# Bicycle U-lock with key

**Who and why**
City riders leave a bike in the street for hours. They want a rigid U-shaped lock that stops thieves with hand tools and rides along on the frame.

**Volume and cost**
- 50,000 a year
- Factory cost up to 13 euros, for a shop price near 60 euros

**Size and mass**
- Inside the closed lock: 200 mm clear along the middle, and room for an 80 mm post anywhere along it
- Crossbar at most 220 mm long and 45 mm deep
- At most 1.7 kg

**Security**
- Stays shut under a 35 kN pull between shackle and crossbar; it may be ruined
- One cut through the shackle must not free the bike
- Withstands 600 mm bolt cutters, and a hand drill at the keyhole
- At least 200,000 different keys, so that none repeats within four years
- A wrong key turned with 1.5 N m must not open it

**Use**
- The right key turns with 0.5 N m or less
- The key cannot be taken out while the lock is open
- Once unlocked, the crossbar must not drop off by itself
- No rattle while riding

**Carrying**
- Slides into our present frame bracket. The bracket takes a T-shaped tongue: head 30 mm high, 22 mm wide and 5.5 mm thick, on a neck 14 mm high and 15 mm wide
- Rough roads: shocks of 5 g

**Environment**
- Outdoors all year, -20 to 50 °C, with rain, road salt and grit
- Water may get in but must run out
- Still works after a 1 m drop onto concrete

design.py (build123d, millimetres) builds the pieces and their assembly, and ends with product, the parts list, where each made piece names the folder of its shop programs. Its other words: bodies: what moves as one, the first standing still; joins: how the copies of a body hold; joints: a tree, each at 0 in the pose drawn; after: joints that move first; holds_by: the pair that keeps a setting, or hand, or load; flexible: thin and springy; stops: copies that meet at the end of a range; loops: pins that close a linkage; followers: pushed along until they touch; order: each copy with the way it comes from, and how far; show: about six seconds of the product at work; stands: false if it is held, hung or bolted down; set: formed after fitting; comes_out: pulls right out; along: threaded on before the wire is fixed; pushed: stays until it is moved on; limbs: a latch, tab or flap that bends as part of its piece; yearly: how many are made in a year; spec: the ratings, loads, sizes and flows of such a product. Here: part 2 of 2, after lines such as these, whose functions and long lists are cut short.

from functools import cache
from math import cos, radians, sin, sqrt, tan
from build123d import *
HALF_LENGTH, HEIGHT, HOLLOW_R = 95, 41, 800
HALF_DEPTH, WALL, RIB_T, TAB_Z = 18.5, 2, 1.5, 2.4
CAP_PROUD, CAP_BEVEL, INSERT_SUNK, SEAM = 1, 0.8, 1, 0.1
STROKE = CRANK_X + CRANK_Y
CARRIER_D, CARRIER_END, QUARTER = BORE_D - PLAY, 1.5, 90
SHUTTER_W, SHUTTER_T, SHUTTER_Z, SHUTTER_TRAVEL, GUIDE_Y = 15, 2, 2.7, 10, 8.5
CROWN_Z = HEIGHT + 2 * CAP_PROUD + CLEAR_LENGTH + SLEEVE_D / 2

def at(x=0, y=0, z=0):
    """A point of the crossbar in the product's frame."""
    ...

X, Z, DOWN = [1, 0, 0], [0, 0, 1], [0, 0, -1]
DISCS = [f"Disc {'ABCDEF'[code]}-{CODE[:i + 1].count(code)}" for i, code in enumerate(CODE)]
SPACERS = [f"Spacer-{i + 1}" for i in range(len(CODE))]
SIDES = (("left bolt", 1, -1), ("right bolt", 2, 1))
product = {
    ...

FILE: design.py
    "order": [
        {"put": ["Body-1"]},
        {"group": "lock unit", "steps": [
            {"put": ["Housing-1"]},
            {"group": "disc pack", "steps": [
                {"put": ["Carrier-1"]},
                {"put": ["Wave washer-1"], "from": DOWN, "travel": 20},
                *[{"put": [copy], "from": DOWN, "travel": 20} for pair in zip(SPACERS[::-1], DISCS[::-1]) for copy in pair]]},
            {"put": ["@disc pack"], "from": DOWN, "travel": 30},
            {"put": ["Sidebar-1"], "from": DOWN, "travel": 20},  # endwise, between the discs' rims and the housing's groove
            {"put": ["Drill plate-1"], "from": DOWN, "travel": 10},
            {"put": ["Cam-1"], "from": Z, "travel": 10},
            *[{"put": [f"Bolt-{n}"], "from": Z, "travel": 10} for n in (1, 2)]]},
        {"put": ["@lock unit"], "from": X, "travel": 150},
        {"put": ["Spring pin-1", "Spring pin-2"], "from": [0, -1, 0], "travel": 30},
        *[step for _, n, side in SIDES for step in (
            {"put": [f"End plug-{n}"], "from": [side, 0, 0], "travel": 35},
            {"put": [f"Spring pin-{n + 2}"], "from": [0, -side, 0], "travel": 30})],
        {"group": "cover", "steps": [{"put": ["Cover-1"]}, {"put": ["Shutter-1"], "path": [[0, 0, 10], [70, 0, 0]]}]},
        {"put": ["@cover"], "from": X, "travel": 140},
        *[step for _, n, side in SIDES for step in (
            {"put": [f"Red insert-{n}"], "from": [side, 0, 0], "travel": 50},
            {"put": [f"End cap-{n}"], "from": [side, 0, 0], "travel": 50},
            {"put": [f"Cap pin-{n}"], "from": [0, side, 0], "travel": 15},
            {"put": [f"Leg seal-{n}"], "from": Z, "travel": 15})],
        {"group": "key", "steps": [{"put": ["Key blade-1"]}, {"put": ["Key head-1"], "from": DOWN, "travel": 25}]},
        {"put": ["@key"], "from": DOWN, "travel": 30},
        {"group": "shackle", "steps": [
            {"put": ["Shackle-1"]},
            {"put": ["Sleeve-1"], "along": "Shackle-1"},
            {"group": "adapter", "steps": [{"put": ["Nut-1"]}, {"put": ["Adapter-1"], "from": X, "travel": 30}]},
            {"put": ["@adapter"], "from": DOWN, "travel": 90},
            {"put": ["Set screw-1"], "from": X, "travel": 25}]},
        {"put": ["@shackle"], "from": Z, "travel": 45},  # the key is turned open before this step and shut after it
    ],
    "show": [
        {"move": {"align": QUARTER}, "seconds": 0.6},
        {"move": {"unlock": QUARTER}, "seconds": 0.6},
        {"move": {"pull": 60}, "seconds": 1},
        {"move": {"pull": 0}, "seconds": 1},
        {"move": {"unlock": 0}, "seconds": 0.6},
        {"move": {"align": 0}, "seconds": 0.6},
        {"move": {"withdraw": 30}, "seconds": 0.8},
        {"move": {"shut": SHUTTER_TRAVEL}, "seconds": 0.6},
    ],
    "spec": {
        "size": [2 * HALF_LENGTH, 2 * HALF_DEPTH + CAP_PROUD, None], "grams": 1470,
        "work": [{"drive": "unlock", "by": "finger", "out": name, "travel": STROKE} for name, _, _ in SIDES],
        "loads": [{"on": "Shackle-1", "newtons": 35000, "way": Z, "at": at(0, 0, CROWN_Z)}, {"joint": "unlock", "newton_metres": 1.5}],
    },
    "stands": False,
}
